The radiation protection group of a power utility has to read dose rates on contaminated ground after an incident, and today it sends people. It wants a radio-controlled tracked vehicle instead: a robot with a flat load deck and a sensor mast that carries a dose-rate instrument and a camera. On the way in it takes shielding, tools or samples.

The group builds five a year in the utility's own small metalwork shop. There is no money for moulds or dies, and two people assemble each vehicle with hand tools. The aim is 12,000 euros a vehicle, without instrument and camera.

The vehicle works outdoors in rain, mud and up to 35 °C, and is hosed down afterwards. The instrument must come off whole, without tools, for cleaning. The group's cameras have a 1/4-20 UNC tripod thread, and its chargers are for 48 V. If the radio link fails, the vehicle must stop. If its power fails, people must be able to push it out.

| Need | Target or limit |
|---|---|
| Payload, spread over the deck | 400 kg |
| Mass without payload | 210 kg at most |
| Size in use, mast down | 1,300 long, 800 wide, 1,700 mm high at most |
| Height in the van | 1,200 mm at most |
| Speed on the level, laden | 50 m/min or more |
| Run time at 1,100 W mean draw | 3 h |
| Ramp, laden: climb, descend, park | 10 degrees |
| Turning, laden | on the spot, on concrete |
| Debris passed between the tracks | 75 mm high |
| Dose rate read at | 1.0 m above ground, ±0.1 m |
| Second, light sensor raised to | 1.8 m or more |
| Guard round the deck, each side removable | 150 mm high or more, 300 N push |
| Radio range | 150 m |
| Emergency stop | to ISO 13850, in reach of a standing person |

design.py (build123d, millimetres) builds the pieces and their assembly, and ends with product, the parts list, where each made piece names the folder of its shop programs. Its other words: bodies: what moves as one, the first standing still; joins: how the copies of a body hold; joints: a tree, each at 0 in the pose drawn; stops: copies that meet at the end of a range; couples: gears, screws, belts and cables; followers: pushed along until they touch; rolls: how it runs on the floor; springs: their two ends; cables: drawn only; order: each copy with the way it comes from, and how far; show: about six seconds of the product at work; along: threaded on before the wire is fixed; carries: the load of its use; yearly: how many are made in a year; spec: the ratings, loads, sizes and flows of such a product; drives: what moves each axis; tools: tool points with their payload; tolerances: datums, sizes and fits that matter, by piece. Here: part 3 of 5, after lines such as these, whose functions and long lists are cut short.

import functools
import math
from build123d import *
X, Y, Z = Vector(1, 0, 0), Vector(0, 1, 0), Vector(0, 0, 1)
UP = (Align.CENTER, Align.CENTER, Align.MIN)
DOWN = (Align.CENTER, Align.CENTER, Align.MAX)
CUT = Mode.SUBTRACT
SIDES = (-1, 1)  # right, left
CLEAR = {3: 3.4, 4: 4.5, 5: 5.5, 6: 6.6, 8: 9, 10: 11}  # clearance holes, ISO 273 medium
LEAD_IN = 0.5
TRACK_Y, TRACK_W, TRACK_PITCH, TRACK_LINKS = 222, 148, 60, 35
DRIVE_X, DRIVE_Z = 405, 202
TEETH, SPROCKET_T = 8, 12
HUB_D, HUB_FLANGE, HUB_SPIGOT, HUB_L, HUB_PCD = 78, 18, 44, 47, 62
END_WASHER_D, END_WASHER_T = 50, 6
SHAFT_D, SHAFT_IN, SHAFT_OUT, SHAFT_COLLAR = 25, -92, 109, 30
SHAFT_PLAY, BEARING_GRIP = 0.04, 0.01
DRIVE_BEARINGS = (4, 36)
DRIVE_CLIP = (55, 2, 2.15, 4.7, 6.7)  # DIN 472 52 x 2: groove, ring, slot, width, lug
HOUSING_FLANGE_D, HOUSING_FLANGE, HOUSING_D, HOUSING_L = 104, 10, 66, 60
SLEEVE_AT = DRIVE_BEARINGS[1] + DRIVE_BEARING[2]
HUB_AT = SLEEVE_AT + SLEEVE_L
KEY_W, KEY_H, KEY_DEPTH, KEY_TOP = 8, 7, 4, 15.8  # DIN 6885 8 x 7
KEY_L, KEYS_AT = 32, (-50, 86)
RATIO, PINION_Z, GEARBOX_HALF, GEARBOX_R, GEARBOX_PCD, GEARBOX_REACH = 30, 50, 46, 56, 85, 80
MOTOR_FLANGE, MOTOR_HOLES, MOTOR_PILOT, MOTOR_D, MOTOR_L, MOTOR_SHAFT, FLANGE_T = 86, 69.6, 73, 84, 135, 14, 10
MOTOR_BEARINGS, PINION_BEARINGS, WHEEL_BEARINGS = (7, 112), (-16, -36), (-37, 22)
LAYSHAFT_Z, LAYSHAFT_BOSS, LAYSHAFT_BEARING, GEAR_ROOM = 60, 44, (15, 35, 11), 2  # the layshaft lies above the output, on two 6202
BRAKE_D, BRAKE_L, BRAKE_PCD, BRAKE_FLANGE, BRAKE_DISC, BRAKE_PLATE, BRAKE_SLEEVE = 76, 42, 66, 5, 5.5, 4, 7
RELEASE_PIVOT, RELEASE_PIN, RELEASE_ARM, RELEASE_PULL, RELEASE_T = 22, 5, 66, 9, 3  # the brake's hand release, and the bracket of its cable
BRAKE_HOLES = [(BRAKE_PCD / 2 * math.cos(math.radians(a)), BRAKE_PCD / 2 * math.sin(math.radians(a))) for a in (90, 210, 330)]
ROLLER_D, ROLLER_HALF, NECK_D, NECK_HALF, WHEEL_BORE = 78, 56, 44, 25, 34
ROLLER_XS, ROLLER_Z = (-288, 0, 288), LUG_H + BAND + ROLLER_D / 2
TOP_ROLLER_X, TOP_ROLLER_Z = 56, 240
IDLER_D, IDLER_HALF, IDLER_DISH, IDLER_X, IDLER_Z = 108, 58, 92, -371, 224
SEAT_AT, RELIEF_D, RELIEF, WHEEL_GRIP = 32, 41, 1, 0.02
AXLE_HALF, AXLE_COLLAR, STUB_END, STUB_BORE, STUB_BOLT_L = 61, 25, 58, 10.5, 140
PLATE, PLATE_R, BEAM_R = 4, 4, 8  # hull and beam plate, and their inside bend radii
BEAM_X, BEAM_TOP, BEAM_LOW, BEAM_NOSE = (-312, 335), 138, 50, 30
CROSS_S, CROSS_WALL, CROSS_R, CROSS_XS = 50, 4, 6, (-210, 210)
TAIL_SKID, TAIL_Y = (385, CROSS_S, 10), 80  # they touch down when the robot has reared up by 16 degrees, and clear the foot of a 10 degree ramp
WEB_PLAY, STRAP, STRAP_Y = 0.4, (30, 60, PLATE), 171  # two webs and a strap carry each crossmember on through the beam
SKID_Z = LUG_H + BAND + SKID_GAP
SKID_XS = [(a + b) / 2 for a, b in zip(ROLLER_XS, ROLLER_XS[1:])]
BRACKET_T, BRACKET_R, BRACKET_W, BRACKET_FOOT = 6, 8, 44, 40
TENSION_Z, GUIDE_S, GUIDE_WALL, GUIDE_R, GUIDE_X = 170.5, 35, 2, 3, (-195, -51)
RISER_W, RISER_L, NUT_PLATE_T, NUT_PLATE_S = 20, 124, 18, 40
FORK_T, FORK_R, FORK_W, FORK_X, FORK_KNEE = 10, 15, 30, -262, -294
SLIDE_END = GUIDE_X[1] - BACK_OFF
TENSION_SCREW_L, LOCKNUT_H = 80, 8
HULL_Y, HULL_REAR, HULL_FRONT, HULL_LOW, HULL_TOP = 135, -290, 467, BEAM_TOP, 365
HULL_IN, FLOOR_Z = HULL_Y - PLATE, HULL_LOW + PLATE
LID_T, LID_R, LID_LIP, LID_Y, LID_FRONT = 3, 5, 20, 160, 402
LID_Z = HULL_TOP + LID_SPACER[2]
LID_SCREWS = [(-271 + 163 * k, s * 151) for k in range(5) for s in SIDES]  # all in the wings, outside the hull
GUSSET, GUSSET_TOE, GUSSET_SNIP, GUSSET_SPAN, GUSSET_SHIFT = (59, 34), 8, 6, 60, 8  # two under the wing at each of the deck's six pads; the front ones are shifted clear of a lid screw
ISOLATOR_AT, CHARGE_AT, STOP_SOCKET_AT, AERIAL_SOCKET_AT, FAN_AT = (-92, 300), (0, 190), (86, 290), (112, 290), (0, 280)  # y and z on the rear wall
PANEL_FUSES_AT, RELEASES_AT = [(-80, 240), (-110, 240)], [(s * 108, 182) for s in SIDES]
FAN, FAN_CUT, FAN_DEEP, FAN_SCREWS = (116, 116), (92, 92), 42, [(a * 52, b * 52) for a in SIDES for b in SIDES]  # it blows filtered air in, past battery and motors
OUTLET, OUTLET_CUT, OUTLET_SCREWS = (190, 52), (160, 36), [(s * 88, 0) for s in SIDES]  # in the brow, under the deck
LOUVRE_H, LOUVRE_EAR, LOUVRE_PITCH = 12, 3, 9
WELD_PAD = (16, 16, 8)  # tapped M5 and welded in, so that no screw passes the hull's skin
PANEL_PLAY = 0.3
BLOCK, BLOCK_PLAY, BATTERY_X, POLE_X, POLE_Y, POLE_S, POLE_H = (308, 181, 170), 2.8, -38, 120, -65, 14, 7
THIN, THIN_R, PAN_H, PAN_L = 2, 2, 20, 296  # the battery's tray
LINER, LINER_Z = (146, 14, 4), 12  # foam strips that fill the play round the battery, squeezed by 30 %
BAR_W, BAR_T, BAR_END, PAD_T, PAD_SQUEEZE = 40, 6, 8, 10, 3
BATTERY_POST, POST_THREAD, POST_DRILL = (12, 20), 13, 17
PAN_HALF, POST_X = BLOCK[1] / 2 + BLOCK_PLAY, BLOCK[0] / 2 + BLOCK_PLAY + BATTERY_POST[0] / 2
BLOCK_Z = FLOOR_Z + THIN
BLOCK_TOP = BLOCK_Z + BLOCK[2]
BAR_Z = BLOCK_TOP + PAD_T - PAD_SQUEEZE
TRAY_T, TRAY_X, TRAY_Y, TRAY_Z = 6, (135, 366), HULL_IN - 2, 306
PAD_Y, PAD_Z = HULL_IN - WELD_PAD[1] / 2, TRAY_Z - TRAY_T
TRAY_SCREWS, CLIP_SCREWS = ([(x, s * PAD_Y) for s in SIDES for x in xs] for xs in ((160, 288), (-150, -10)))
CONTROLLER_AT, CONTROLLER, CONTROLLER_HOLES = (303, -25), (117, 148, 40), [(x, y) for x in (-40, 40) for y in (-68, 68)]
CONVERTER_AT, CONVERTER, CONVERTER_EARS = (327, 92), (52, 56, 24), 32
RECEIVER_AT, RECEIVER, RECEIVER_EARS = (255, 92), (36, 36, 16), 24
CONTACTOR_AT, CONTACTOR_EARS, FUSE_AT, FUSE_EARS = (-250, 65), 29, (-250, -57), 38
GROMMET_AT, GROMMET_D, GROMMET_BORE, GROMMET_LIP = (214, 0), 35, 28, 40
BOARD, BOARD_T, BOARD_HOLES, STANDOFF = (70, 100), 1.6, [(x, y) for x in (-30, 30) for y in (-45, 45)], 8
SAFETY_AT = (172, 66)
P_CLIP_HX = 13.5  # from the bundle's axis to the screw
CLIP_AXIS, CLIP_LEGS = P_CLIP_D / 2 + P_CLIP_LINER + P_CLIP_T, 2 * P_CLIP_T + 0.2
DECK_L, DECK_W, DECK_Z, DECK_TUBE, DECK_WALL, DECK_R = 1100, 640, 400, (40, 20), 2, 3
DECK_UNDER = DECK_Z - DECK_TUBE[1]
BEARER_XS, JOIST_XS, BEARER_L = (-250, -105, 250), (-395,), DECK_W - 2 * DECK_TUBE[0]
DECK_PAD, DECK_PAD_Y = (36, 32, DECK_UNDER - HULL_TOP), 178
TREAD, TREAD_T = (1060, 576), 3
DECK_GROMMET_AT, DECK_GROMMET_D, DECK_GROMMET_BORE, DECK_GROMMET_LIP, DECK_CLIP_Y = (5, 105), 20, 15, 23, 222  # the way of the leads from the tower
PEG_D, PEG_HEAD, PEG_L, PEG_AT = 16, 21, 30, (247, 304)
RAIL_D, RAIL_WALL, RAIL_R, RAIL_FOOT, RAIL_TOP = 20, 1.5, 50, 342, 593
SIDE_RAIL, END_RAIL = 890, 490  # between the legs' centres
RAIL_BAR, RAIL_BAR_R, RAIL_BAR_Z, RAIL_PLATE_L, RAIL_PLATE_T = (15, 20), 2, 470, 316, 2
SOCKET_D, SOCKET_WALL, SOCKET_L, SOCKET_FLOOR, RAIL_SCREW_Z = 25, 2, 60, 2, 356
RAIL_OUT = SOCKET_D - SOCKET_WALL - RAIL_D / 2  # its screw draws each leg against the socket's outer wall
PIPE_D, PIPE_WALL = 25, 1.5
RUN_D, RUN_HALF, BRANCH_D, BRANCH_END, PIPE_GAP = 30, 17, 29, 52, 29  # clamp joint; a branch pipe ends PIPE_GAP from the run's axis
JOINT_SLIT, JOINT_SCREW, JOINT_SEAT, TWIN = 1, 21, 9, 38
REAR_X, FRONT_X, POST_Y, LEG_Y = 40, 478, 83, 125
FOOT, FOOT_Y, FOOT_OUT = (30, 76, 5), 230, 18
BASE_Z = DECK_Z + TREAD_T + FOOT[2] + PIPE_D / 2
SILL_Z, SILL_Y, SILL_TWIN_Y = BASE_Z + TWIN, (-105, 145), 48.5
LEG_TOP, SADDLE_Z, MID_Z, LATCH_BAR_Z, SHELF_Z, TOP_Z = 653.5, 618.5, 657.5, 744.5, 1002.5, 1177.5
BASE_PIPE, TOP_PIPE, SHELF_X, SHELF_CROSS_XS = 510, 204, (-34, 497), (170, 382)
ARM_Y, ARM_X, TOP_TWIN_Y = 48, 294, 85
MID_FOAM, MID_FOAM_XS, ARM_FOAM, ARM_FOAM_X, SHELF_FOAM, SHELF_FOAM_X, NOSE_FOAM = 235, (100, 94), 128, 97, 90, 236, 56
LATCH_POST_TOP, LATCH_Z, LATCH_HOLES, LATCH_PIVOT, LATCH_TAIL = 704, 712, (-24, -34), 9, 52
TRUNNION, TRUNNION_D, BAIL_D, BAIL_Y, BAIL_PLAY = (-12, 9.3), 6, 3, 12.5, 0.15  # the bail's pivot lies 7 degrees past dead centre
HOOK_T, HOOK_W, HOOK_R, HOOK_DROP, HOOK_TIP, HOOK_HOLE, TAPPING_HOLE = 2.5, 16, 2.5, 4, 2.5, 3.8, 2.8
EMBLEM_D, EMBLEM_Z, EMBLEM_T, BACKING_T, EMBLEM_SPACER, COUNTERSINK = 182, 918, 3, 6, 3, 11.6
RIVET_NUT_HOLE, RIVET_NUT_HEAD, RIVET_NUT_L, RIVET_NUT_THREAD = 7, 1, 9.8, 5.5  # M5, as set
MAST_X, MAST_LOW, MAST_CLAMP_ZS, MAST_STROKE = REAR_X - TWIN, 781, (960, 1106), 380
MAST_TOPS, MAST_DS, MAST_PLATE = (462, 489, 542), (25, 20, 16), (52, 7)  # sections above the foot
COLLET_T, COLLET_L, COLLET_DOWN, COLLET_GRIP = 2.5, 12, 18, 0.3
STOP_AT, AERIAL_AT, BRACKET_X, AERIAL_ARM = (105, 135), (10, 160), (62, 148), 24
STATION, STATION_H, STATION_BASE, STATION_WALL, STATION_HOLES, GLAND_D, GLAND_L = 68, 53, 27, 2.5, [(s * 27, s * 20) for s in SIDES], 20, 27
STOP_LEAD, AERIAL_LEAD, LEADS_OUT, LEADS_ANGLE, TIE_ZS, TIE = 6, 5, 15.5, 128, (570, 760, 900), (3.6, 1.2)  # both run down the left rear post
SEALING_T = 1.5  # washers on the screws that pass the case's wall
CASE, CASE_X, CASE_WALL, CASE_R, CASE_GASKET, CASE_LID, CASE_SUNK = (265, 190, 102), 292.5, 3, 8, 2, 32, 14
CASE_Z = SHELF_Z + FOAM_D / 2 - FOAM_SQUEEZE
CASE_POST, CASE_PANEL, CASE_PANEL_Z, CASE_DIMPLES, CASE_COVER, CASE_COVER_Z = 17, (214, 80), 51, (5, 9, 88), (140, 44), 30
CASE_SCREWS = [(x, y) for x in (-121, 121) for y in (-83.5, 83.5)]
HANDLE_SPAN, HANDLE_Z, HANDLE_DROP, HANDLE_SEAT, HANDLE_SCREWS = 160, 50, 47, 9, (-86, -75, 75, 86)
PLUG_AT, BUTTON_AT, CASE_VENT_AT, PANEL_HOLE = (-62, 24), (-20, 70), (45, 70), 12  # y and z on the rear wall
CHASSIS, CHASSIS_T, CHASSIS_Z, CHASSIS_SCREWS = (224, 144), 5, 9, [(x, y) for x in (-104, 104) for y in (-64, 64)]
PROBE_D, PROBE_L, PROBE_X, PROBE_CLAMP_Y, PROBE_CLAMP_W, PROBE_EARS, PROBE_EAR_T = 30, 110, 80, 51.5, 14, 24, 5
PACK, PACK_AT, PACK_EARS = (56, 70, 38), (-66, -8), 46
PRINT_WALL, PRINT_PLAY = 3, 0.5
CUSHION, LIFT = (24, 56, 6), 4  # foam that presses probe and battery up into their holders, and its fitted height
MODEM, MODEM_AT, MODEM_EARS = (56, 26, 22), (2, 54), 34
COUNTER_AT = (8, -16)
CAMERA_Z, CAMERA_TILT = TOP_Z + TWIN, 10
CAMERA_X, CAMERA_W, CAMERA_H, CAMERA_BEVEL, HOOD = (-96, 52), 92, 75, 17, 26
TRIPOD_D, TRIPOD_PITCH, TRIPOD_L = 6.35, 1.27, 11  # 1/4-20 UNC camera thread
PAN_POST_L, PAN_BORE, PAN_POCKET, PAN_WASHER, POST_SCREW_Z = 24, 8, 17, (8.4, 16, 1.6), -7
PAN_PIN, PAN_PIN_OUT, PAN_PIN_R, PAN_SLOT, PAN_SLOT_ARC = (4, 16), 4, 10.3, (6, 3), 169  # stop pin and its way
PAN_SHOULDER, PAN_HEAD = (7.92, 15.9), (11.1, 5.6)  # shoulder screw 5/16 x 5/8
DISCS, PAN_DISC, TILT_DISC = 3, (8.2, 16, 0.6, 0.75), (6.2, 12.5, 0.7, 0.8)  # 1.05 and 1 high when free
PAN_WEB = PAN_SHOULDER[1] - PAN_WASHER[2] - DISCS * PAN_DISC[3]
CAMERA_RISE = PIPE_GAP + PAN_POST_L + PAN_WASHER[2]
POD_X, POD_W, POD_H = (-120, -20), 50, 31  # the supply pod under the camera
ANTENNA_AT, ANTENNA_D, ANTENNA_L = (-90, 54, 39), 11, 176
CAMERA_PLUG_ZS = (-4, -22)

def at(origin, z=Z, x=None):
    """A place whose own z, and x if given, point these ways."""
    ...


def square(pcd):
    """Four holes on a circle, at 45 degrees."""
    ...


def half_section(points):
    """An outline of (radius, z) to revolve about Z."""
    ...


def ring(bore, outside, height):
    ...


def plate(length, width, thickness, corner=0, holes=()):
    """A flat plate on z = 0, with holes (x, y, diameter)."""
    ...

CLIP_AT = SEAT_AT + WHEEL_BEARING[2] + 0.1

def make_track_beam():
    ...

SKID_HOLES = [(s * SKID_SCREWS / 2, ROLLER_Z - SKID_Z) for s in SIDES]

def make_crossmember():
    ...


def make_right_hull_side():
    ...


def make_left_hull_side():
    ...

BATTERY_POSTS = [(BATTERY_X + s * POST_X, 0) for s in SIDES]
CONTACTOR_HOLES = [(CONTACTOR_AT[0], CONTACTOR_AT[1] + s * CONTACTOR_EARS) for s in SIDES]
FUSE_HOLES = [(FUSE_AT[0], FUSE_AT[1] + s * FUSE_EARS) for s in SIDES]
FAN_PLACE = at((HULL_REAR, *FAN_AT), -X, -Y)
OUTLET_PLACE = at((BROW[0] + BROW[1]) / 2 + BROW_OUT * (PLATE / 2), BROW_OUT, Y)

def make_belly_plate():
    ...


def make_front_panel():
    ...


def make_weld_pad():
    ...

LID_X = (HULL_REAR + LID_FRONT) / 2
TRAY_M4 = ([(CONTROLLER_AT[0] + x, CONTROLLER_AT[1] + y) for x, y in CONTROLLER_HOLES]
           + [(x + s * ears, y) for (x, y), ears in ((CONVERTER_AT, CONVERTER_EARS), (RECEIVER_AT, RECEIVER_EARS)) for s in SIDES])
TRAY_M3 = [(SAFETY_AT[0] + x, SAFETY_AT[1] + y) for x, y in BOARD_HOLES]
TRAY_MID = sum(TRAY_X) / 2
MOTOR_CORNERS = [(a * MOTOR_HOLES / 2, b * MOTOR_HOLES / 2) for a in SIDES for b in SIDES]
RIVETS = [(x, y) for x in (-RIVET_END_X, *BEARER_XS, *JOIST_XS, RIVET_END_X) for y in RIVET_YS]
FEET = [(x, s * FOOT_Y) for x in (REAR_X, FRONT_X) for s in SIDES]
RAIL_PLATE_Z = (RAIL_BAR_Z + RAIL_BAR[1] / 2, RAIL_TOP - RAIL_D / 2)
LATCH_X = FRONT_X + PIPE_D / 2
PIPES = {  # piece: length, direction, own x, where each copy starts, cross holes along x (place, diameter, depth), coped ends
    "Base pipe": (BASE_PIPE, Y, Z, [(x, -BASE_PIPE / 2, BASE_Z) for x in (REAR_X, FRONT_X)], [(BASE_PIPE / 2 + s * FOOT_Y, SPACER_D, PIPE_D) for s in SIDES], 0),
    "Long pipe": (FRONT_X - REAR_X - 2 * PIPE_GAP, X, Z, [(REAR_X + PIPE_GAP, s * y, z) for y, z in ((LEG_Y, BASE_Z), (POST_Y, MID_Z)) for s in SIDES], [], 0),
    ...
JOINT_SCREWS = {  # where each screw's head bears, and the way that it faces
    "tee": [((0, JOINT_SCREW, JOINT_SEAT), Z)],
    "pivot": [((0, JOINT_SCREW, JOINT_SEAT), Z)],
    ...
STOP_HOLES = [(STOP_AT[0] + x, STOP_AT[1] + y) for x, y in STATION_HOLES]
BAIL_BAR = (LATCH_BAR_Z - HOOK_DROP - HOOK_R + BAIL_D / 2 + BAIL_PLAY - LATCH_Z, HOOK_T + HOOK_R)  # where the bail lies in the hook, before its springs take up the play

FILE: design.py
def make_latch_hook():
    """A strip over the latch pipe, which lies along Y; its lower end curls under the bail."""
    seat, curl = PIPE_D / 2, PIPE_D / 2 + HOOK_T + HOOK_R
    with BuildPart() as part:
        with BuildSketch(Plane.XZ):
            for centre, r, keep in (((0, 0), seat, Align.MAX), ((curl, -HOOK_DROP), HOOK_R, Align.MIN)):
                with BuildSketch(mode=Mode.PRIVATE) as bend:
                    with Locations(centre):
                        Circle(r + HOOK_T)
                        Circle(r, mode=CUT)
                        Rectangle(4 * seat, 2 * seat, align=(Align.CENTER, keep), mode=CUT)
                add(bend.sketch)
            for x, low, high in ((seat, -HOOK_DROP, 0), (-seat - HOOK_T, -HOOK_TIP, 0), (curl + HOOK_R, -HOOK_DROP, HOOK_TIP - HOOK_DROP)):
                with Locations((x, low)):
                    Rectangle(HOOK_T, high - low, align=Align.MIN)
        extrude(amount=HOOK_W / 2, both=True)
        with Locations((0, 0, seat)):
            Hole(HOOK_HOLE / 2, 2 * HOOK_T)
    return part.part


def make_emblem_disc():
    with BuildPart() as part:
        Cylinder(EMBLEM_D / 2, EMBLEM_T, align=UP)
    return part.part


def make_emblem_backing():
    with BuildPart() as part:
        Cylinder(EMBLEM_D / 2 + 1, BACKING_T, align=UP)
        with Locations(*[(s * POST_Y, 0, BACKING_T) for s in SIDES]):
            CounterSinkHole(CLEAR[5] / 2, COUNTERSINK / 2, counter_sink_angle=90)
    return part.part


def mast_section(k):
    """A monopod tube on z = 0. The lock on its top guides the next, which ends below in a stop ring."""
    out, low, top = MAST_DS[k] / 2, 3 * k, MAST_TOPS[k]
    foot = [(0, low), (out, low)]
    if k:
        stop = MAST_DS[k - 1] / 2 - 1.3
        shoulder = MAST_TOPS[k - 1] - 28 - MAST_STROKE
        foot = [(0, low), (stop, low), (stop, shoulder), (out, shoulder)]
    if k < 2:
        guide = MAST_DS[k + 1] / 2 + 0.04
        seat, collet = MAST_DS[k + 1] / 2 + COLLET_T, top - COLLET_DOWN
        return foot + [(out, top - 26), (out + 2.5, top - 23), (out + 2.5, top - 3), (out + 1, top), (guide, top), (guide, collet + COLLET_L), (seat, collet + COLLET_L), (seat, collet), (guide, collet),
                       (guide, top - 28), (out - 1.2, top - 28), (out - 1.2, low + 3), (0, low + 3)]
    wide, thick = MAST_PLATE
    return foot + [(out, top - 48), (11, top - 48), (12.5, top - 14), (9, top - thick), (wide / 2, top - thick), (wide / 2, top), (0, top)]


def make_mast_collet(k):
    return ring(MAST_DS[k + 1] - COLLET_GRIP, MAST_DS[k + 1] + 2 * COLLET_T, COLLET_L)


def make_mast_tube():
    with BuildPart() as part:
        revolve(half_section(mast_section(0)), Axis.Z)
        with Locations((0, 0, 354)):
            add(ring(MAST_DS[0] - 1, MAST_DS[0] + 3, 5))  # ring above the grip
    return part.part


def make_mast_middle():
    with BuildPart() as part:
        revolve(half_section(mast_section(1)), Axis.Z)
    return part.part


def make_mast_top():
    with BuildPart() as part:
        revolve(half_section(mast_section(2)), Axis.Z)
    return part.part


# ---------------------------------------------------------------- instrument box

PROBE_HOLES = [(PROBE_X + a * PROBE_EARS, b * PROBE_CLAMP_Y) for b in SIDES for a in SIDES]
CHASSIS_M4 = PROBE_HOLES + [(PACK_AT[0], PACK_AT[1] + s * PACK_EARS) for s in SIDES] + [(MODEM_AT[0] + s * MODEM_EARS, MODEM_AT[1]) for s in SIDES]
CHASSIS_M3 = [(COUNTER_AT[0] + x, COUNTER_AT[1] + y) for x, y in BOARD_HOLES]


def make_instrument_case():
    long, wide, high = CASE
    with BuildPart() as part:
        add(plate(long, wide, high, CASE_R))
        with Locations((0, 0, CASE_WALL)):
            add(plate(long - 2 * CASE_WALL, wide - 2 * CASE_WALL, high, CASE_R - CASE_WALL), mode=CUT)
        with Locations(*CASE_SCREWS):
            add(plate(19, 19, high, 5))
            with Locations((0, 0, high)):
                Hole(2, 14)  # M4 insert
        with Locations(*CHASSIS_SCREWS):
            Cylinder(6, CHASSIS_Z, align=UP)
            with Locations((0, 0, CHASSIS_Z)):
                Hole(2, 7)  # M4 insert
        for way, reach, span in ((Y, wide, long), (-Y, wide, long), (X, long, wide), (-X, long, wide)):
            with BuildSketch(Plane(way * (reach / 2), x_dir=Z.cross(way), z_dir=way)):
                with Locations(*[(s * (span / 2 - CASE_POST), high / 2) for s in SIDES]):
                    Rectangle(1, high)  # seams of the corner posts
                if span == long:
                    with Locations((0, CASE_PANEL_Z)):
                        RectangleRounded(*CASE_PANEL, 4)  # side panel and its screw heads
                        RectangleRounded(CASE_PANEL[0] - 3, CASE_PANEL[1] - 3, 2.5, mode=CUT)
                        with GridLocations(CASE_PANEL[0] - 16, CASE_PANEL[1] - 16, 2, 2):
                            Circle(3.2)
                            Circle(2.4, mode=CUT)
                            Rectangle(5, 0.8)
                    count, step, middle = CASE_DIMPLES
                    with Locations(*[(s * middle, high - 5.5) for s in SIDES]):
                        with GridLocations(step, 0, count, 1):
                            Circle(1.5)
            extrude(amount=-1, mode=CUT)
        cover = Plane((long / 2, 0, CASE_COVER_Z), x_dir=Y, z_dir=X)
        with BuildSketch(cover):
            RectangleRounded(*CASE_COVER, 3)
        extrude(amount=1.5)
        with BuildSketch(cover.offset(1.5)):  # the cover's screw heads
            with GridLocations(CASE_COVER[0] - 14, CASE_COVER[1] - 14, 2, 2):
                Circle(2.5)
                Rectangle(3.5, 0.8, mode=CUT)
        extrude(amount=1.2)
        with Locations(*[at((x, -wide / 2, HANDLE_Z), -Y) for x in HANDLE_SCREWS]):
            Hole(CLEAR[4] / 2, CASE_WALL)
        with Locations(*[at((-long / 2, y, z), -X) for y, z in (PLUG_AT, BUTTON_AT, CASE_VENT_AT)]):
            Hole((PANEL_HOLE + PANEL_PLAY) / 2, CASE_WALL)
    return part.part


def make_case_gasket():
    """As squeezed under the lid."""
    long, wide, _ = CASE
    with BuildPart() as part:
        add(plate(long, wide, CASE_GASKET, CASE_R))
        add(plate(long - 2 * CASE_WALL, wide - 2 * CASE_WALL, CASE_GASKET, CASE_R - CASE_WALL), mode=CUT)
        with Locations(*CASE_SCREWS):
            add(plate(19, 19, CASE_GASKET, 5))
            Hole(CLEAR[4] / 2)
    return part.part


def make_case_lid():
    long, wide, _ = CASE
    with BuildPart() as part:
        add(plate(long, wide, CASE_LID, CASE_R))
        fillet(part.edges().group_by(Axis.Z)[-1], 2.5)
        add(plate(long - 2 * CASE_WALL, wide - 2 * CASE_WALL, CASE_LID - CASE_WALL, CASE_R - CASE_WALL), mode=CUT)
        with Locations(*CASE_SCREWS):
            add(plate(19, 19, CASE_LID - CASE_WALL, 5))
            with Locations((0, 0, CASE_LID)):
                CounterBoreHole(CLEAR[4] / 2, 4.5, CASE_SUNK)
    return part.part


def make_case_handle():
    """On the case's wall, z = 0; the strap hangs towards -Y."""
    with BuildPart() as part:
        with BuildSketch(Plane.XY.offset(1)):
            with BuildLine():
                FilletPolyline((-HANDLE_SPAN / 2 + 10, 0), (-HANDLE_SPAN / 2 + 24, -8), (-HANDLE_SPAN / 2 + 32, 6 - HANDLE_DROP), (HANDLE_SPAN / 2 - 32, 6 - HANDLE_DROP), (HANDLE_SPAN / 2 - 24, -8),
                               (HANDLE_SPAN / 2 - 10, 0), radius=9)
                offset(amount=3)
            make_face()
        extrude(amount=9)
        with Locations((0, 6 - HANDLE_DROP, 1)):
            Box(84, 11, 20, align=UP)
            with GridLocations(11, 0, 7, 1):
                Box(5, 14, 22, align=UP)  # finger ribs
        with BuildSketch():
            with Locations(*[(s * HANDLE_SPAN / 2, 0) for s in SIDES]):
                RectangleRounded(34, 30, 8)
        extrude(amount=11)
        with Locations(*[(x, 0, 11) for x in HANDLE_SCREWS]):
            CounterBoreHole(CLEAR[4] / 2, 4.3, 11 - HANDLE_SEAT)
    return part.part


def make_instrument_plate():
    return plate(*CHASSIS, CHASSIS_T, 4, [(x, y, d) for spots, d in ((CHASSIS_SCREWS, CLEAR[4]), (CHASSIS_M4, 4), (CHASSIS_M3, 3)) for x, y in spots])


def make_cushion():
    return plate(*CUSHION, 3)


def make_geiger_probe():
    with BuildPart() as part:
        Cylinder(PROBE_D / 2, PROBE_L)
        chamfer(part.edges().filter_by(GeomType.CIRCLE), 2)
    return part.part


def make_probe_clamp():
    """A saddle over the probe's end, closed towards +Y."""
    bore = PROBE_D / 2 + PRINT_PLAY
    axis = LIFT + PROBE_D - bore
    with BuildPart() as part:
        for radius, start, mode in ((bore + PRINT_WALL, PROBE_CLAMP_W / 2, Mode.ADD), (bore, PROBE_L / 2 + PRINT_PLAY - PROBE_CLAMP_Y, CUT)):
            with BuildSketch(Plane.XZ.offset(-start)):
                with Locations((0, axis)):
                    Circle(radius)
                    Rectangle(2 * radius, axis, align=(Align.CENTER, Align.MAX))
                if mode == Mode.ADD:
                    Rectangle(2 * PROBE_EARS + 12, PROBE_EAR_T, align=(Align.CENTER, Align.MIN))
            extrude(amount=PROBE_CLAMP_W, mode=mode)
        with Locations(at((0, 0, axis), Y)):
            Hole(6)  # for the lead
        with Locations(*[(s * PROBE_EARS, 0, 0) for s in SIDES]):
            Hole(CLEAR[4] / 2)
    return part.part


def make_instrument_battery():
    return plate(*PACK, 8)


def make_pack_cover():
    long, wide, high = PACK[0] + 2 * PRINT_PLAY, PACK[1] + 2 * PRINT_PLAY, LIFT + PACK[2]
    with BuildPart() as part:
        add(plate(long + 2 * PRINT_WALL, wide + 2 * PRINT_WALL, high + PRINT_WALL, 8 + PRINT_WALL))
        add(plate(20, 2 * PACK_EARS + 12, PRINT_WALL, 4, [(0, s * PACK_EARS, CLEAR[4]) for s in SIDES]))
        add(plate(long, wide, high, 8), mode=CUT)
        add(plate(long - 16, wide - 16, high + PRINT_WALL, 6), mode=CUT)  # window for the leads
    return part.part


# ---------------------------------------------------------------- camera; its underside lies on z = 0


def make_camera_post():
    """The pan bearing, its top on z = 0."""
    body, bore, pocket, c = PIPE_D / 2, PAN_BORE / 2, PAN_POCKET / 2, LEAD_IN
    with BuildPart() as part:
        revolve(half_section([(pocket, -PAN_POST_L), (body - c, -PAN_POST_L), (body, c - PAN_POST_L), (body, -c), (body - c, 0), (bore, 0), (bore, -PAN_WEB), (pocket, -PAN_WEB)]), Axis.Z)
        with BuildSketch():
            SlotArc(Edge.make_circle(PAN_PIN_R, start_angle=180 - PAN_SLOT_ARC / 2, end_angle=180 + PAN_SLOT_ARC / 2), PAN_SLOT[0])
        extrude(amount=-PAN_SLOT[1], mode=CUT)
        with Locations(at((body, 0, POST_SCREW_Z), X)):
            Hole(2, body)  # M4, for the screw that keeps it in its tee
    return part.part


def make_pan_stop_pin():  # ISO 8734, m6
    with BuildPart() as part:
        Cylinder((PAN_PIN[0] + BEARING_GRIP) / 2, PAN_PIN[1], align=UP)
        chamfer(part.edges().filter_by(GeomType.CIRCLE), 0.3)
    return part.part


def make_pan_screw():
    """Its shoulder seats on z = 0."""
    (shoulder, long), (head, high) = PAN_SHOULDER, PAN_HEAD
    with BuildPart() as part:
        Cylinder(TRIPOD_D / 2, TRIPOD_L, align=UP)
        Cylinder(shoulder / 2, long, align=DOWN)
        with Locations((0, 0, -long)):
            Cylinder(head / 2, high, align=DOWN)
        with BuildSketch(Plane.XY.offset(-long - high)):
            RegularPolygon(2, 6, major_radius=False)
        extrude(amount=3, mode=CUT)
    return part.part


def camera_section(x, inset):
    with BuildSketch(Plane.YZ.offset(x)) as section:
        with Locations((0, CAMERA_H / 2)):
            Rectangle(CAMERA_W - 2 * inset, CAMERA_H - 2 * inset)
        chamfer(section.vertices(), CAMERA_BEVEL - 0.6 * inset)
        fillet(section.vertices(), 8 - inset)
    return section.sketch


def make_camera_shell():
    rear, front = CAMERA_X
    with BuildPart() as part:
        extrude(camera_section(rear, 0), front + HOOD - rear, dir=X)
        extrude(camera_section(rear + 2, 2), front + HOOD - rear, dir=X, mode=CUT)
        with BuildSketch(Plane.XZ):  # the sun hood runs on over the window
            Polygon((front, -1), (front + 2 * HOOD, -1), (front + HOOD, CAMERA_H), (front + 3, CAMERA_H - 1.6 * CAMERA_BEVEL), align=None)
        extrude(amount=CAMERA_W, both=True, mode=CUT)
        Cylinder(17, TRIPOD_L + 4, align=UP)
        Hole(TRIPOD_D / 2, TRIPOD_L + 2)
        with Locations((-PAN_PIN_R, 0, 0)):
            Hole(PAN_PIN[0] / 2, PAN_PIN[1] - PAN_PIN_OUT)
    return part.part


def make_camera_window():
    with BuildPart() as part:
        extrude(camera_section(CAMERA_X[1] - 6, 2), 4, dir=X)
        with Locations(at((CAMERA_X[1] - 2, 0, CAMERA_H / 2), X, Y)):
            Cylinder(13, 3, align=UP)  # lens hood
            Cylinder(9, 3, align=UP, mode=CUT)
            Cylinder(9, 34, align=DOWN)  # lens barrel
    return part.part


def make_camera_lamps():
    """Eight lamps round the lens, on their ring."""
    with BuildPart() as part:
        add(ring(48, 52, 0.5))
        with PolarLocations(25, 8, 22.5):
            Cone(6.5, 4.5, 2, align=UP)
    return part.part


def make_camera_board():
    with BuildPart() as part:
        add(plate(CAMERA_W - 4, 32, BOARD_T))
        Box(14, 14, 2, align=DOWN)
    return part.part


def make_camera_pod():
    with BuildPart() as part:
        with Locations((sum(POD_X) / 2, 0, 0)):
            Box(POD_X[1] - POD_X[0], POD_W, POD_H, align=DOWN)
        fillet(part.edges().filter_by(Axis.X).group_by(Axis.Z)[0], 4)
    return part.part


def make_camera_plug():
    with BuildPart() as part:
        Cylinder(3.5, 22, align=UP)
        Cylinder(4.5, 12, align=UP)
    return part.part


def make_antenna():
    """Its pivot lies along Y, against the camera's side."""
    with BuildPart() as part:
        revolve(half_section([(0, -7), (ANTENNA_D / 2, -7), (ANTENNA_D / 2 + 0.5, 30), (ANTENNA_D / 2 - 0.5, ANTENNA_L - 4), (ANTENNA_D / 2 - 2.5, ANTENNA_L), (0, ANTENNA_L)]), Axis.Z)
        with Locations(at((0, 0, 0), Y)):
            Cylinder(4.5, ANTENNA_AT[1] - CAMERA_W / 2, align=UP)
    return part.part


# ---------------------------------------------------------------- where every copy stands


def inside(frames, *places):
    """These places in each of those frames."""
    return [frame * place for frame in frames for place in places]


def on(spots, z, way=Z):
    return [at((x, y, z), way, X) for x, y in spots]


def up(z):
    return Pos(0, 0, z)


FLIP = Rot(180, 0, 0)


def stacked(disc, first):
    """Disc springs in series from z = 0 up, every other one turned over; the first too, if first is 1."""
    return [up(disc[3] * (k + 1)) * FLIP if (k + first) % 2 else up(disc[3] * k) for k in range(DISCS)]


GEARBOX_Y = HULL_IN - GEARBOX_HALF
DRIVES = [at((DRIVE_X, s * HULL_Y, DRIVE_Z), s * Y, X) for s in SIDES]
GEARBOXES = [Pos(DRIVE_X, s * GEARBOX_Y, DRIVE_Z) for s in SIDES]
OUTPUTS, LAYSHAFTS = (inside(GEARBOXES, at((0, 0, z), Y, X)) for z in (0, LAYSHAFT_Z))
MOTORS = [at((DRIVE_X - GEARBOX_REACH, s * GEARBOX_Y, DRIVE_Z + PINION_Z), -X, s * Z) for s in SIDES]
DISC_PLACES = inside(MOTORS, up(MOTOR_L))
BRAKES = [place * Rot(0, 0, -120 * s) for place, s in zip(DISC_PLACES, SIDES)]  # each lever points down and outward
LEVERS = inside(BRAKES, up(RELEASE_PIVOT))
LOWER = [at((x, s * TRACK_Y, ROLLER_Z), s * Y, X) for s in SIDES for x in ROLLER_XS]
UPPER = [at((TOP_ROLLER_X, s * TRACK_Y, TOP_ROLLER_Z), s * Y, X) for s in SIDES]
IDLERS = [at((IDLER_X, s * TRACK_Y, IDLER_Z), s * Y, X) for s in SIDES]
WHEELS = LOWER + UPPER + IDLERS
WHEEL_SEATS = inside(WHEELS, up(SEAT_AT), FLIP * up(SEAT_AT))
DRIVE_SEATS = inside(DRIVES, *map(up, DRIVE_BEARINGS))
NUT_FACE = GUIDE_X[1] + NUT_PLATE_T
SKIDS = [at((x, s * TRACK_Y + a * AXLE_HALF, SKID_Z), Y * -a, X * a) for s in SIDES for a in SIDES for x in SKID_XS]
ISOLATOR, CHARGE, *PANEL_FUSES = (at((HULL_REAR, y, z), -X, Y) for y, z in (ISOLATOR_AT, CHARGE_AT, *PANEL_FUSES_AT))
STOP_SOCKET, AERIAL_SOCKET, *RELEASES = (at((HULL_REAR, y, z), -X, Z) for y, z in (STOP_SOCKET_AT, AERIAL_SOCKET_AT, *RELEASES_AT))
BRACKET_TOP = SHELF_Z + PLATE / 2
STOP, AERIAL = Pos(*STOP_AT, BRACKET_TOP), Pos(*AERIAL_AT, BRACKET_TOP)
GLAND = STOP * at((-STATION / 2, 0, STATION_BASE / 2), -X, Y)
PAD_TOP = FLOOR_Z + WELD_PAD[2]
DECK_CLIPS, DECK_CLIP_Z = [(x, DECK_CLIP_Y) for x in BEARER_XS[:2]], DECK_UNDER - WELD_PAD[2]
CLIP_SEATS = [at((x, y, z), way, Y * y) for spots, z, way in ((CLIP_SCREWS, PAD_Z, Z), (DECK_CLIPS, DECK_CLIP_Z, -Z)) for x, y in spots]
CLIPS = inside(CLIP_SEATS, Pos(-P_CLIP_HX, 0, 0))
BEHIND_WALL = up(-PLATE) * FLIP

RAILS = [at((0, s * (DECK_W / 2 + RAIL_OUT), 0), Z, -s * X) for s in SIDES] + [at((s * (DECK_L / 2 + RAIL_OUT), 0, 0), Z, s * Y) for s in SIDES]  # y points inward
LEGS = [frame * Pos(s * span / 2, 0, 0) for frame, span in zip(RAILS, (SIDE_RAIL, SIDE_RAIL, END_RAIL, END_RAIL)) for s in SIDES]
TREAD_TOP = DECK_Z + TREAD_T
BOX = Pos(CASE_X, 0, CASE_Z)
DECKED = BOX * up(CHASSIS_Z + CHASSIS_T)
PLUG, BUTTON, CASE_VENT = (BOX * at((-CASE[0] / 2, y, z), -X, Z) for y, z in (PLUG_AT, BUTTON_AT, CASE_VENT_AT))
HANDLE = BOX * at((0, -CASE[1] / 2, HANDLE_Z), -Y, X)
LATCH = at((LATCH_X, 0, LATCH_Z), X, Z)
BAIL = LATCH * at((TRUNNION[0], 0, TRUNNION[1]), Z, X) * Rot(0, math.degrees(math.atan2(TRUNNION[1] - BAIL_BAR[1], BAIL_BAR[0] - TRUNNION[0])), 0)
EMBLEM = at((LATCH_X + RIVET_NUT_HEAD + EMBLEM_SPACER, 0, EMBLEM_Z), X, Y)
MAST = Pos(MAST_X, 0, MAST_LOW)
CAMERA_PIVOT, CAMERA_UP, CAMERA_WAY = Vector(ARM_X, 0, CAMERA_Z), Z.rotate(Axis.Y, CAMERA_TILT), X.rotate(Axis.Y, CAMERA_TILT)
CAMERA = at(CAMERA_PIVOT + CAMERA_UP * CAMERA_RISE, CAMERA_UP, CAMERA_WAY)
CAMERA_PLUGS = [CAMERA * at((POD_X[0], 0, z), -X) for z in CAMERA_PLUG_ZS]


def joint(point, branch, cap):
    """A clamp joint: the way that its branch points, and its cap faces (for a corner: its second branch)."""
    return at(point, cap, branch.cross(cap))


BASE_TEES = ([joint((REAR_X, s * LEG_Y, BASE_Z), X, Z) for s in SIDES]
             + [joint((FRONT_X, s * LEG_Y, SADDLE_Z), -s * Y, -X) for s in SIDES] + [joint((FRONT_X, 0, SADDLE_Z), Z, -X)])
CAGE_TEES = ([joint((FRONT_X, s * POST_Y, MID_Z), -X, s * Y) for s in SIDES]
             + [joint((FRONT_X, s * POST_Y, LATCH_BAR_Z), -s * Y, -X) for s in SIDES]
             + [joint((FRONT_X, s * POST_Y, SHELF_Z), -Z, s * Y) for s in SIDES]
             + [joint((x, s * POST_Y, SHELF_Z), -s * Y, -Z) for x in SHELF_CROSS_XS for s in SIDES])
ARM_TEES = [joint((REAR_X, y, TOP_Z), -Z, X) for y in (-POST_Y, 0, POST_Y)] + [joint((x, s * ARM_Y, TOP_Z), way, Z) for x, way in ((REAR_X, X), (ARM_X, -X)) for s in SIDES]
TEES = BASE_TEES + CAGE_TEES + ARM_TEES
TILT_TEE = joint(CAMERA_PIVOT, CAMERA_UP, CAMERA_WAY)
TILT_SEAT = TILT_TEE * at(*JOINT_SCREWS["tee"][0])
PLATED_TEE = joint((REAR_X, 0, MID_Z), Z, -X)
PIVOTS = [joint((REAR_X, s * POST_Y, SILL_Z), Z, -X) for s in SIDES]
CROSSES = [joint((REAR_X, s * POST_Y, SHELF_Z), Z, s * Y) for s in SIDES]
CORNERS = [joint((FRONT_X, s * LEG_Y, BASE_Z), -X, Z) for s in SIDES] + [joint((REAR_X, s * POST_Y, MID_Z), X, -s * Y) for s in SIDES]
TWINS = ([joint((REAR_X, s * SILL_TWIN_Y, BASE_Z + TWIN / 2), Z, -X) for s in SIDES]
         + [joint((ARM_X, s * TOP_TWIN_Y, TOP_Z + TWIN / 2), Z, X) for s in SIDES]
         + [joint((REAR_X - TWIN / 2, 0, z), X, Y) for z in MAST_CLAMP_ZS])
JOINTS = {"Tee": ("tee", TEES), "Pivot": ("pivot", PIVOTS), "Cross": ("cross", CROSSES), "Corner": ("corner", CORNERS), "Twin": ("twin", TWINS)}
PIPE_PLACES = {name: [at(start, way, x) for start in starts] for name, (_, way, x, starts, _, _) in PIPES.items()}
PLUGGED = [(name, k, end) for name, ends in (("Base pipe", (0, 1)), ("Sill pipe", (0, 1)), ("Shelf pipe", (0, 1)), ("Top pipe", (0, 1)), ("Front leg", (1,)), ("Latch post", (1,)))
           for k in range(len(PIPE_PLACES[name])) for end in ends]

PLACES = {
    **PIPE_PLACES,
    "Belly plate": [Pos()], "Front panel": [Pos()], "Right hull side": [Pos()], "Left hull side": [Pos()],
    "Weld pad": on(CONTACTOR_HOLES + FUSE_HOLES, FLOOR_Z) + on(TRAY_SCREWS + CLIP_SCREWS, PAD_Z - WELD_PAD[2]) + on(DECK_CLIPS, DECK_CLIP_Z),
    "Crossmember": [Pos(x, 0, BEAM_TOP - CROSS_S / 2) for x in CROSS_XS],
    "Track beam": [Pos(0, s * TRACK_Y, 0) for s in SIDES],
    "Beam web": [at((x + a * (CROSS_S - CROSS_WALL) / 2 - PLATE / 2, s * TRACK_Y, BEAM_TOP - PLATE), X, Y) for s in SIDES for x in CROSS_XS for a in SIDES],
    "Beam strap": [Pos(x, s * STRAP_Y, BEAM_TOP) for s in SIDES for x in CROSS_XS],
    "Tail skid": [at((CROSS_XS[0] - (CROSS_S + TAIL_SKID[0]) / 2, s * TAIL_Y, BEAM_TOP - CROSS_S / 2), s * Y, X) for s in SIDES],
    "Track skid": SKIDS, "Skid screw, nylon patch": inside(SKIDS, *on(SKID_HOLES, -PLATE, -Z)),
    "Wing gusset": [at((x + a * GUSSET_SPAN / 2 - s * PLATE / 2, s * HULL_Y, HULL_TOP - PLATE), s * X, s * Y) for s in SIDES for x in (*BEARER_XS[:2], BEARER_XS[2] + GUSSET_SHIFT) for a in SIDES],
    "Roller bracket": [at((TOP_ROLLER_X, s * (TRACK_Y - AXLE_HALF), BEAM_TOP), Z, s * X) for s in SIDES],
    "Tension riser": [Pos(sum(GUIDE_X) / 2, s * TRACK_Y, BEAM_TOP) for s in SIDES],
    "Tension tube": [at((sum(GUIDE_X) / 2, s * TRACK_Y, TENSION_Z), Z, Y) for s in SIDES],
    "Nut plate": [at((GUIDE_X[1], s * TRACK_Y, TENSION_Z), X, Y) for s in SIDES],
    "Tension locknut": [at((NUT_FACE, s * TRACK_Y, TENSION_Z), X, Y) for s in SIDES],
    "Tension screw": [at((SLIDE_END + TENSION_SCREW_L, s * TRACK_Y, TENSION_Z), X, Y) for s in SIDES],
    "Slide bar": [Pos(FORK_X, s * TRACK_Y, TENSION_Z) for s in SIDES],
    "Idler fork": [Pos(0, s * TRACK_Y, 0) for s in SIDES],
    "Roller": LOWER + UPPER, "Idler": IDLERS, "Axle": LOWER + IDLERS, "Stub axle": UPPER,
    "Wheel bearing inner ring": WHEEL_SEATS, "Wheel bearing outer ring": WHEEL_SEATS,
    "Wheel circlip": inside(WHEELS, up(CLIP_AT), FLIP * up(CLIP_AT)),
    "Wheel seal": inside(WHEELS, up(ROLLER_HALF - LEAD_IN) * FLIP, up(LEAD_IN - ROLLER_HALF)),
    "Axle bolt, thread lock": inside(LOWER, up(AXLE_HALF + PLATE), FLIP * up(AXLE_HALF + PLATE)) + inside(IDLERS, up(AXLE_HALF + FORK_T), FLIP * up(AXLE_HALF + FORK_T)),
    "Stub axle bolt": inside(UPPER, up(STUB_END)), "Weld nut": inside(UPPER, FLIP * up(AXLE_HALF + BRACKET_T)),
    "Track": [at((0, s * TRACK_Y, 0), -Y, X) for s in SIDES],
    "Bearing housing": DRIVES, "Drive shaft": DRIVES, "Drive bearing inner ring": DRIVE_SEATS, "Drive bearing outer ring": DRIVE_SEATS,
    "Drive circlip": inside(DRIVES, up(DRIVE_BEARINGS[0] - DRIVE_CLIP[1] - 0.1)),
    "Shaft seal": inside(DRIVES, up(HOUSING_L - LEAD_IN) * FLIP),
    "Seal sleeve": inside(DRIVES, up(SLEEVE_AT)),
    "Key": inside(DRIVES, *[at((SHAFT_D / 2 - KEY_DEPTH, 0, z), X, Z) for z in KEYS_AT]),
    "Housing screw, thread lock": inside(DRIVES, *on(square(GEARBOX_PCD), HOUSING_FLANGE)),
    "Sprocket hub": inside(DRIVES, up(HUB_AT)),
    "Sprocket": inside(DRIVES, up(HUB_AT + HUB_FLANGE)),
    "Sprocket screw, thread lock": inside(DRIVES, *on(square(HUB_PCD), HUB_AT + HUB_FLANGE + SPROCKET_T)),
    "End washer": inside(DRIVES, up(HUB_AT + HUB_L)),
    "End bolt, thread lock": inside(DRIVES, up(HUB_AT + HUB_L + END_WASHER_T)),
    "Gearbox housing": GEARBOXES, "Gearbox wheel": OUTPUTS, "Gearbox layshaft": LAYSHAFTS, "Gearbox pinion": MOTORS,
    "Layshaft bearing": inside(LAYSHAFTS, up(WHEEL_BEARINGS[1]), FLIP * up(WHEEL_BEARINGS[1])),
    "Output bearing": inside(OUTPUTS, *map(up, WHEEL_BEARINGS)),
    "Pinion bearing": inside(MOTORS, *map(up, PINION_BEARINGS)),
    "Motor case": MOTORS, "Motor stator": MOTORS, "Motor rotor": MOTORS,
    "Motor bearing": inside(MOTORS, *map(up, MOTOR_BEARINGS)),
    "Hall encoder board": inside(MOTORS, up(MOTOR_BEARINGS[1] - BOARD_T)),
    "Motor screw, thread lock": inside(MOTORS, *on(MOTOR_CORNERS, FLANGE_T)),
    "Brake body": BRAKES, "Brake plate": BRAKES, "Brake disc": DISC_PLACES, "Brake lever": LEVERS, "Release bracket": inside(BRAKES, up(BRAKE_L)),
    "Release ferrule": inside(BRAKES, Pos(0, -RELEASE_ARM, BRAKE_L + RELEASE_T)),
    "Brake screw, thread lock": inside(BRAKES, *on(BRAKE_HOLES, BRAKE_L + RELEASE_T)),
    "Battery tray": [Pos(BATTERY_X, 0, FLOOR_Z)], "Battery post": on(BATTERY_POSTS, BAR_Z), "Battery bar": [Pos(BATTERY_X, 0, BAR_Z)], "Battery pad": [Pos(BATTERY_X, 0, BLOCK_TOP - PAD_SQUEEZE)],
    "Battery liner": [at((BATTERY_X + a * PAN_L / 4, s * PAN_HALF, FLOOR_Z + LINER_Z), Y * -s, X) for s in SIDES for a in SIDES]
    + [at((x - s * BATTERY_POST[0] / 2, 0, BLOCK_Z + BLOCK[2] / 2), X * -s, Z) for s, (x, _) in zip(SIDES, BATTERY_POSTS)],
    "Battery pack": [Pos(BATTERY_X, 0, BLOCK_Z)], "Bar screw, nylon patch": on(BATTERY_POSTS, BAR_Z + BAR_T),
    "Contactor": on([CONTACTOR_AT], PAD_TOP), "Fuse holder": on([FUSE_AT], PAD_TOP),
    "Pad screw, nylon patch": on(CONTACTOR_HOLES + FUSE_HOLES, PAD_TOP + 6) + on(TRAY_SCREWS, TRAY_Z),
    "P-clip band": CLIPS, "P-clip liner": CLIPS, "Clip washer": inside(CLIP_SEATS, up(CLIP_LEGS)), "Clip screw, nylon patch": inside(CLIP_SEATS, up(CLIP_LEGS + 1)),
    "Stop bracket": [up(BRACKET_TOP - PLATE)], "Stop box": [STOP], "Stop box lid": [STOP * up(STATION_BASE)], "Stop button head": [STOP * up(STATION_H)], "Stop gland": [GLAND],
    "Stop box screw, nylon patch": on(STOP_HOLES, BRACKET_TOP + STATION_WALL),
    "Stop socket": [STOP_SOCKET], "Stop plug": [STOP_SOCKET], "Aerial socket": [AERIAL_SOCKET], "Aerial plug": [AERIAL_SOCKET], "Aerial socket nut": [AERIAL_SOCKET * BEHIND_WALL],
    "Cable tie": [Pos(REAR_X, POST_Y, z) for z in TIE_ZS], "Deck grommet": on([DECK_GROMMET_AT], TREAD_TOP),
    "Panel fuse": PANEL_FUSES, "Release body": RELEASES, "Release handle": RELEASES,
    "Filter fan": [FAN_PLACE], "Outlet filter": [OUTLET_PLACE],
    "Filter screw, nylon patch": inside([FAN_PLACE], *on(FAN_SCREWS, LOUVRE_EAR)) + inside([OUTLET_PLACE], *on(OUTLET_SCREWS, LOUVRE_EAR)),
    "Isolator body": [ISOLATOR], "Isolator key": [ISOLATOR], "Isolator nut": [ISOLATOR],
    "Charge socket": [CHARGE], "Charge socket nut": [CHARGE * BEHIND_WALL],
    "Receiver aerial": [AERIAL], "Aerial nut": [AERIAL * BEHIND_WALL],
    "Case vent": [CASE_VENT], "Power button": [BUTTON], "Supply socket": [PLUG], "Supply plug": [PLUG],
    "Panel nut": inside([CASE_VENT, BUTTON, PLUG], up(-CASE_WALL) * FLIP) + inside([STOP_SOCKET, *PANEL_FUSES, *RELEASES], BEHIND_WALL),
    "Electrics tray": [Pos(TRAY_MID, 0, PAD_Z)],
    "Motor controller": on([CONTROLLER_AT], TRAY_Z), "Converter": on([CONVERTER_AT], TRAY_Z), "Radio receiver": on([RECEIVER_AT], TRAY_Z), "Grommet": on([GROMMET_AT], TRAY_Z),
    "Module screw, nylon patch": on(TRAY_M4, TRAY_Z + 3) + inside([DECKED], *on(CHASSIS_M4[4:], PRINT_WALL)),
    "Standoff": on(TRAY_M3, TRAY_Z) + inside([DECKED], *on(CHASSIS_M3, 0)),
    "Board screw": on(TRAY_M3, TRAY_Z + STANDOFF + BOARD_T) + inside([DECKED], *on(CHASSIS_M3, STANDOFF + BOARD_T)),
    "Safety board": on([SAFETY_AT], TRAY_Z + STANDOFF),
    "Lid gasket": [Pos(LID_X, 0, HULL_TOP)], "Lid spacer": on(LID_SCREWS, HULL_TOP), "Hull lid": [up(LID_Z)], "Lid screw, nylon patch": on(LID_SCREWS, LID_Z + LID_T),
    "Deck side": [at((0, s * (DECK_W - DECK_TUBE[0]) / 2, DECK_Z), Z, -s * Y) for s in SIDES],
    "Deck cap": [at((a * (DECK_L - DECK_TUBE[0]) / 2, b * (DECK_W - DECK_TUBE[0]) / 2, DECK_Z - DECK_TUBE[1] / 2), (a, b, 0), (b, -a, 0)) for b in SIDES for a in SIDES],
    "Deck end": [at((s * (DECK_L - DECK_TUBE[0]) / 2, 0, DECK_Z), Z, s * X) for s in SIDES],
    "Deck bearer": [Pos(x, 0, DECK_Z) for x in BEARER_XS + JOIST_XS],
    "Bearer spacer": on(FEET, DECK_UNDER), "Pipe spacer": on(FEET, BASE_Z - PIPE_D / 2),
    "Tower bearer": [Pos(x, 0, DECK_Z) for x in (REAR_X, FRONT_X)],
    "Deck pad": [Pos(x, s * DECK_PAD_Y, HULL_TOP) for x in BEARER_XS for s in SIDES],
    "Deck washer": [at((x, s * DECK_PAD_Y, HULL_TOP - PLATE), -Z) for x in BEARER_XS for s in SIDES],
    "Deck bolt, thread lock": [at((x, s * DECK_PAD_Y, HULL_TOP - PLATE - 2), -Z) for x in BEARER_XS for s in SIDES],
    "Rail socket": inside(LEGS, Pos(0, RAIL_OUT - SOCKET_D / 2, DECK_Z)), "Rail plug": inside(LEGS, up(RAIL_FOOT)),
    "Socket floor": inside(LEGS, Pos(0, RAIL_OUT - SOCKET_D / 2, DECK_Z - SOCKET_L - SOCKET_FLOOR)),
    "Rope peg": [at((a * PEG_AT[0], b * PEG_AT[1], DECK_UNDER), -Z) for a in SIDES for b in SIDES],
    "Tread plate": [up(DECK_Z)], "Blind rivet": on(RIVETS, TREAD_TOP),
    "Side rail": inside(RAILS[:2], up(RAIL_FOOT)), "End rail": inside(RAILS[2:], up(RAIL_FOOT)),
    "Side rail bar": inside(RAILS[:2], at((0, 0, RAIL_BAR_Z), Z, Y)), "End rail bar": inside(RAILS[2:], at((0, 0, RAIL_BAR_Z), Z, Y)),
    "Rail plate": inside(RAILS, at((0, -RAIL_PLATE_T / 2, sum(RAIL_PLATE_Z) / 2), Y, X)),
    "Rail screw, nylon patch": inside(LEGS, at((0, -RAIL_D / 2 - SOCKET_WALL, RAIL_SCREW_Z), -Y)),
    "Tower foot": [at((x, s * (FOOT_Y + FOOT_OUT), TREAD_TOP), Z, s * X) for x in (REAR_X, FRONT_X) for s in SIDES],
    "Tower bolt": on(FEET, BASE_Z + PIPE_D / 2), "Tower nut": on(FEET, DECK_UNDER, -Z),
    **{f"{name} {half}": places for name, (_, places) in JOINTS.items() for half in ("cap", "body")},
    "Plated tee cap": [PLATED_TEE], "Plated tee body": [PLATED_TEE], "Clamping lever": [PLATED_TEE * at(*JOINT_SCREWS["tee"][0], Y)],
    "Tee body": TEES + [TILT_TEE], "Camera tee cap": [TILT_TEE], "Tilt disc spring": inside([TILT_SEAT], *stacked(TILT_DISC, 0)),
    "Post screw, nylon patch": [TILT_TEE * Pos(0, PIPE_GAP + PAN_POST_L + POST_SCREW_Z, BRANCH_D / 2)],
    "Joint screw, nylon patch": [place * at(*seat) for kind, places in JOINTS.values() for place in places for seat in JOINT_SCREWS[kind]] + [TILT_SEAT * up(DISCS * TILT_DISC[3])],
    "Pipe plug": [PIPE_PLACES[name][k] * (up(PIPES[name][0]) if end else FLIP) for name, k, end in PLUGGED],
    "Long foam sleeve": [at((x, s * POST_Y, MID_Z), X) for x, s in zip(MID_FOAM_XS, SIDES)],
    "Arm foam sleeve": [at((ARM_FOAM_X, s * ARM_Y, TOP_Z), X) for s in SIDES],
    "Shelf foam sleeve": [at((SHELF_FOAM_X, s * POST_Y, SHELF_Z), X) for s in SIDES],
    "Nose foam sleeve": [at((x, -NOSE_FOAM / 2, z), Y) for x, z in ((ARM_X, TOP_Z), *((x, SHELF_Z) for x in SHELF_CROSS_XS))],
    "Latch base": [LATCH], "Latch lever": [LATCH], "Latch pin": [BAIL], "Latch bail": [BAIL], "Latch hook": [Pos(FRONT_X, 0, LATCH_BAR_Z)],
    "Latch spring": [BAIL * at((-TRUNNION_D / 2, s * BAIL_Y, 0), -X) for s in SIDES],
    "Latch screw": inside([LATCH], *[Pos(x, 0, 1.5) for x in LATCH_HOLES]) + [Pos(FRONT_X, 0, LATCH_BAR_Z + PIPE_D / 2 + HOOK_T)],
    "Emblem backing": [EMBLEM], "Emblem disc": [EMBLEM * up(BACKING_T)],
    "Emblem spacer": [at((LATCH_X + RIVET_NUT_HEAD, s * POST_Y, EMBLEM_Z), X) for s in SIDES],
    "Emblem screw, nylon patch": [EMBLEM * Pos(s * POST_Y, 0, BACKING_T - 0.2) for s in SIDES],
    "Rivet nut": [at((LATCH_X, s * POST_Y, EMBLEM_Z), X) for s in SIDES],
    "Mast tube": [MAST], "Mast middle": [MAST], "Mast top": [MAST],
    "Lower mast collet": [MAST * up(MAST_TOPS[0] - COLLET_DOWN)], "Upper mast collet": [MAST * up(MAST_TOPS[1] - COLLET_DOWN)],
    "Instrument case": [BOX], "Case gasket": [BOX * up(CASE[2])], "Case lid": [BOX * up(CASE[2] + CASE_GASKET)],
    "Case screw": inside([BOX], *on(CASE_SCREWS, CASE[2] + CASE_GASKET + CASE_LID - CASE_SUNK)),
    "Case handle": [HANDLE], "Handle screw": inside([HANDLE], *[Pos(x, 0, HANDLE_SEAT) for x in HANDLE_SCREWS]),
    **{name: inside([HANDLE], *[Pos(x, 0, -deep) * FLIP for x in HANDLE_SCREWS]) for name, deep in (("Handle washer", CASE_WALL), ("Handle nut", CASE_WALL + SEALING_T))},
    "Instrument plate": [BOX * up(CHASSIS_Z)],
    "Plate screw, nylon patch": inside([DECKED], *on(PROBE_HOLES, PROBE_EAR_T), *on(CHASSIS_SCREWS, 0)),
    "Cushion": inside([DECKED], *on([(PROBE_X, 0), PACK_AT], 0)),
    "Geiger probe": [DECKED * at((PROBE_X, 0, LIFT + PROBE_D / 2), Y)], "Probe clamp": [DECKED * at((PROBE_X, s * PROBE_CLAMP_Y, 0), Z, s * X) for s in SIDES],
    "Instrument battery": [DECKED * Pos(*PACK_AT, LIFT)], "Pack cover": [DECKED * Pos(*PACK_AT, 0)],
    "Modem": [DECKED * Pos(*MODEM_AT, 0)], "Counter board": [DECKED * Pos(*COUNTER_AT, STANDOFF)],
    "Camera post": [CAMERA * up(-PAN_WASHER[2])], "Pan washer": [CAMERA * up(-PAN_WASHER[2])], "Pan disc spring": inside([CAMERA * up(-PAN_SHOULDER[1])], *stacked(PAN_DISC, 1)), "Pan screw, thread lock": [CAMERA],
    "Pan stop pin": [CAMERA * Pos(-PAN_PIN_R, 0, -PAN_PIN_OUT)],
    "Camera shell": [CAMERA], "Camera window": [CAMERA], "Camera pod": [CAMERA], "Camera plug": CAMERA_PLUGS,
    "Camera lamps": [CAMERA * at((CAMERA_X[1] - 2, 0, CAMERA_H / 2), X, Y)],
    "Camera board": [CAMERA * at((CAMERA_X[1] - 36 - BOARD_T, 0, CAMERA_H / 2), X, Y)],
    "Camera antenna": [at((CAMERA * Pos(ANTENNA_AT[0], s * ANTENNA_AT[1], ANTENNA_AT[2])).position, Z, -s * X) for s in SIDES],
}


def placed(name, piece):
    return [place * piece for place in PLACES[name]]


if __name__ == "__main__":
    assembly = Compound(children=[
        *placed("Belly plate", make_belly_plate()),  # Belly plate
        *placed("Front panel", make_front_panel()),  # Front panel
        *placed("Right hull side", make_right_hull_side()),  # Right hull side
        *placed("Left hull side", make_left_hull_side()),  # Left hull side
        *placed("Weld pad", make_weld_pad()),  # Weld pad
        *placed("Crossmember", make_crossmember()),  # Crossmember
        *placed("Track beam", make_track_beam()),  # Track beam
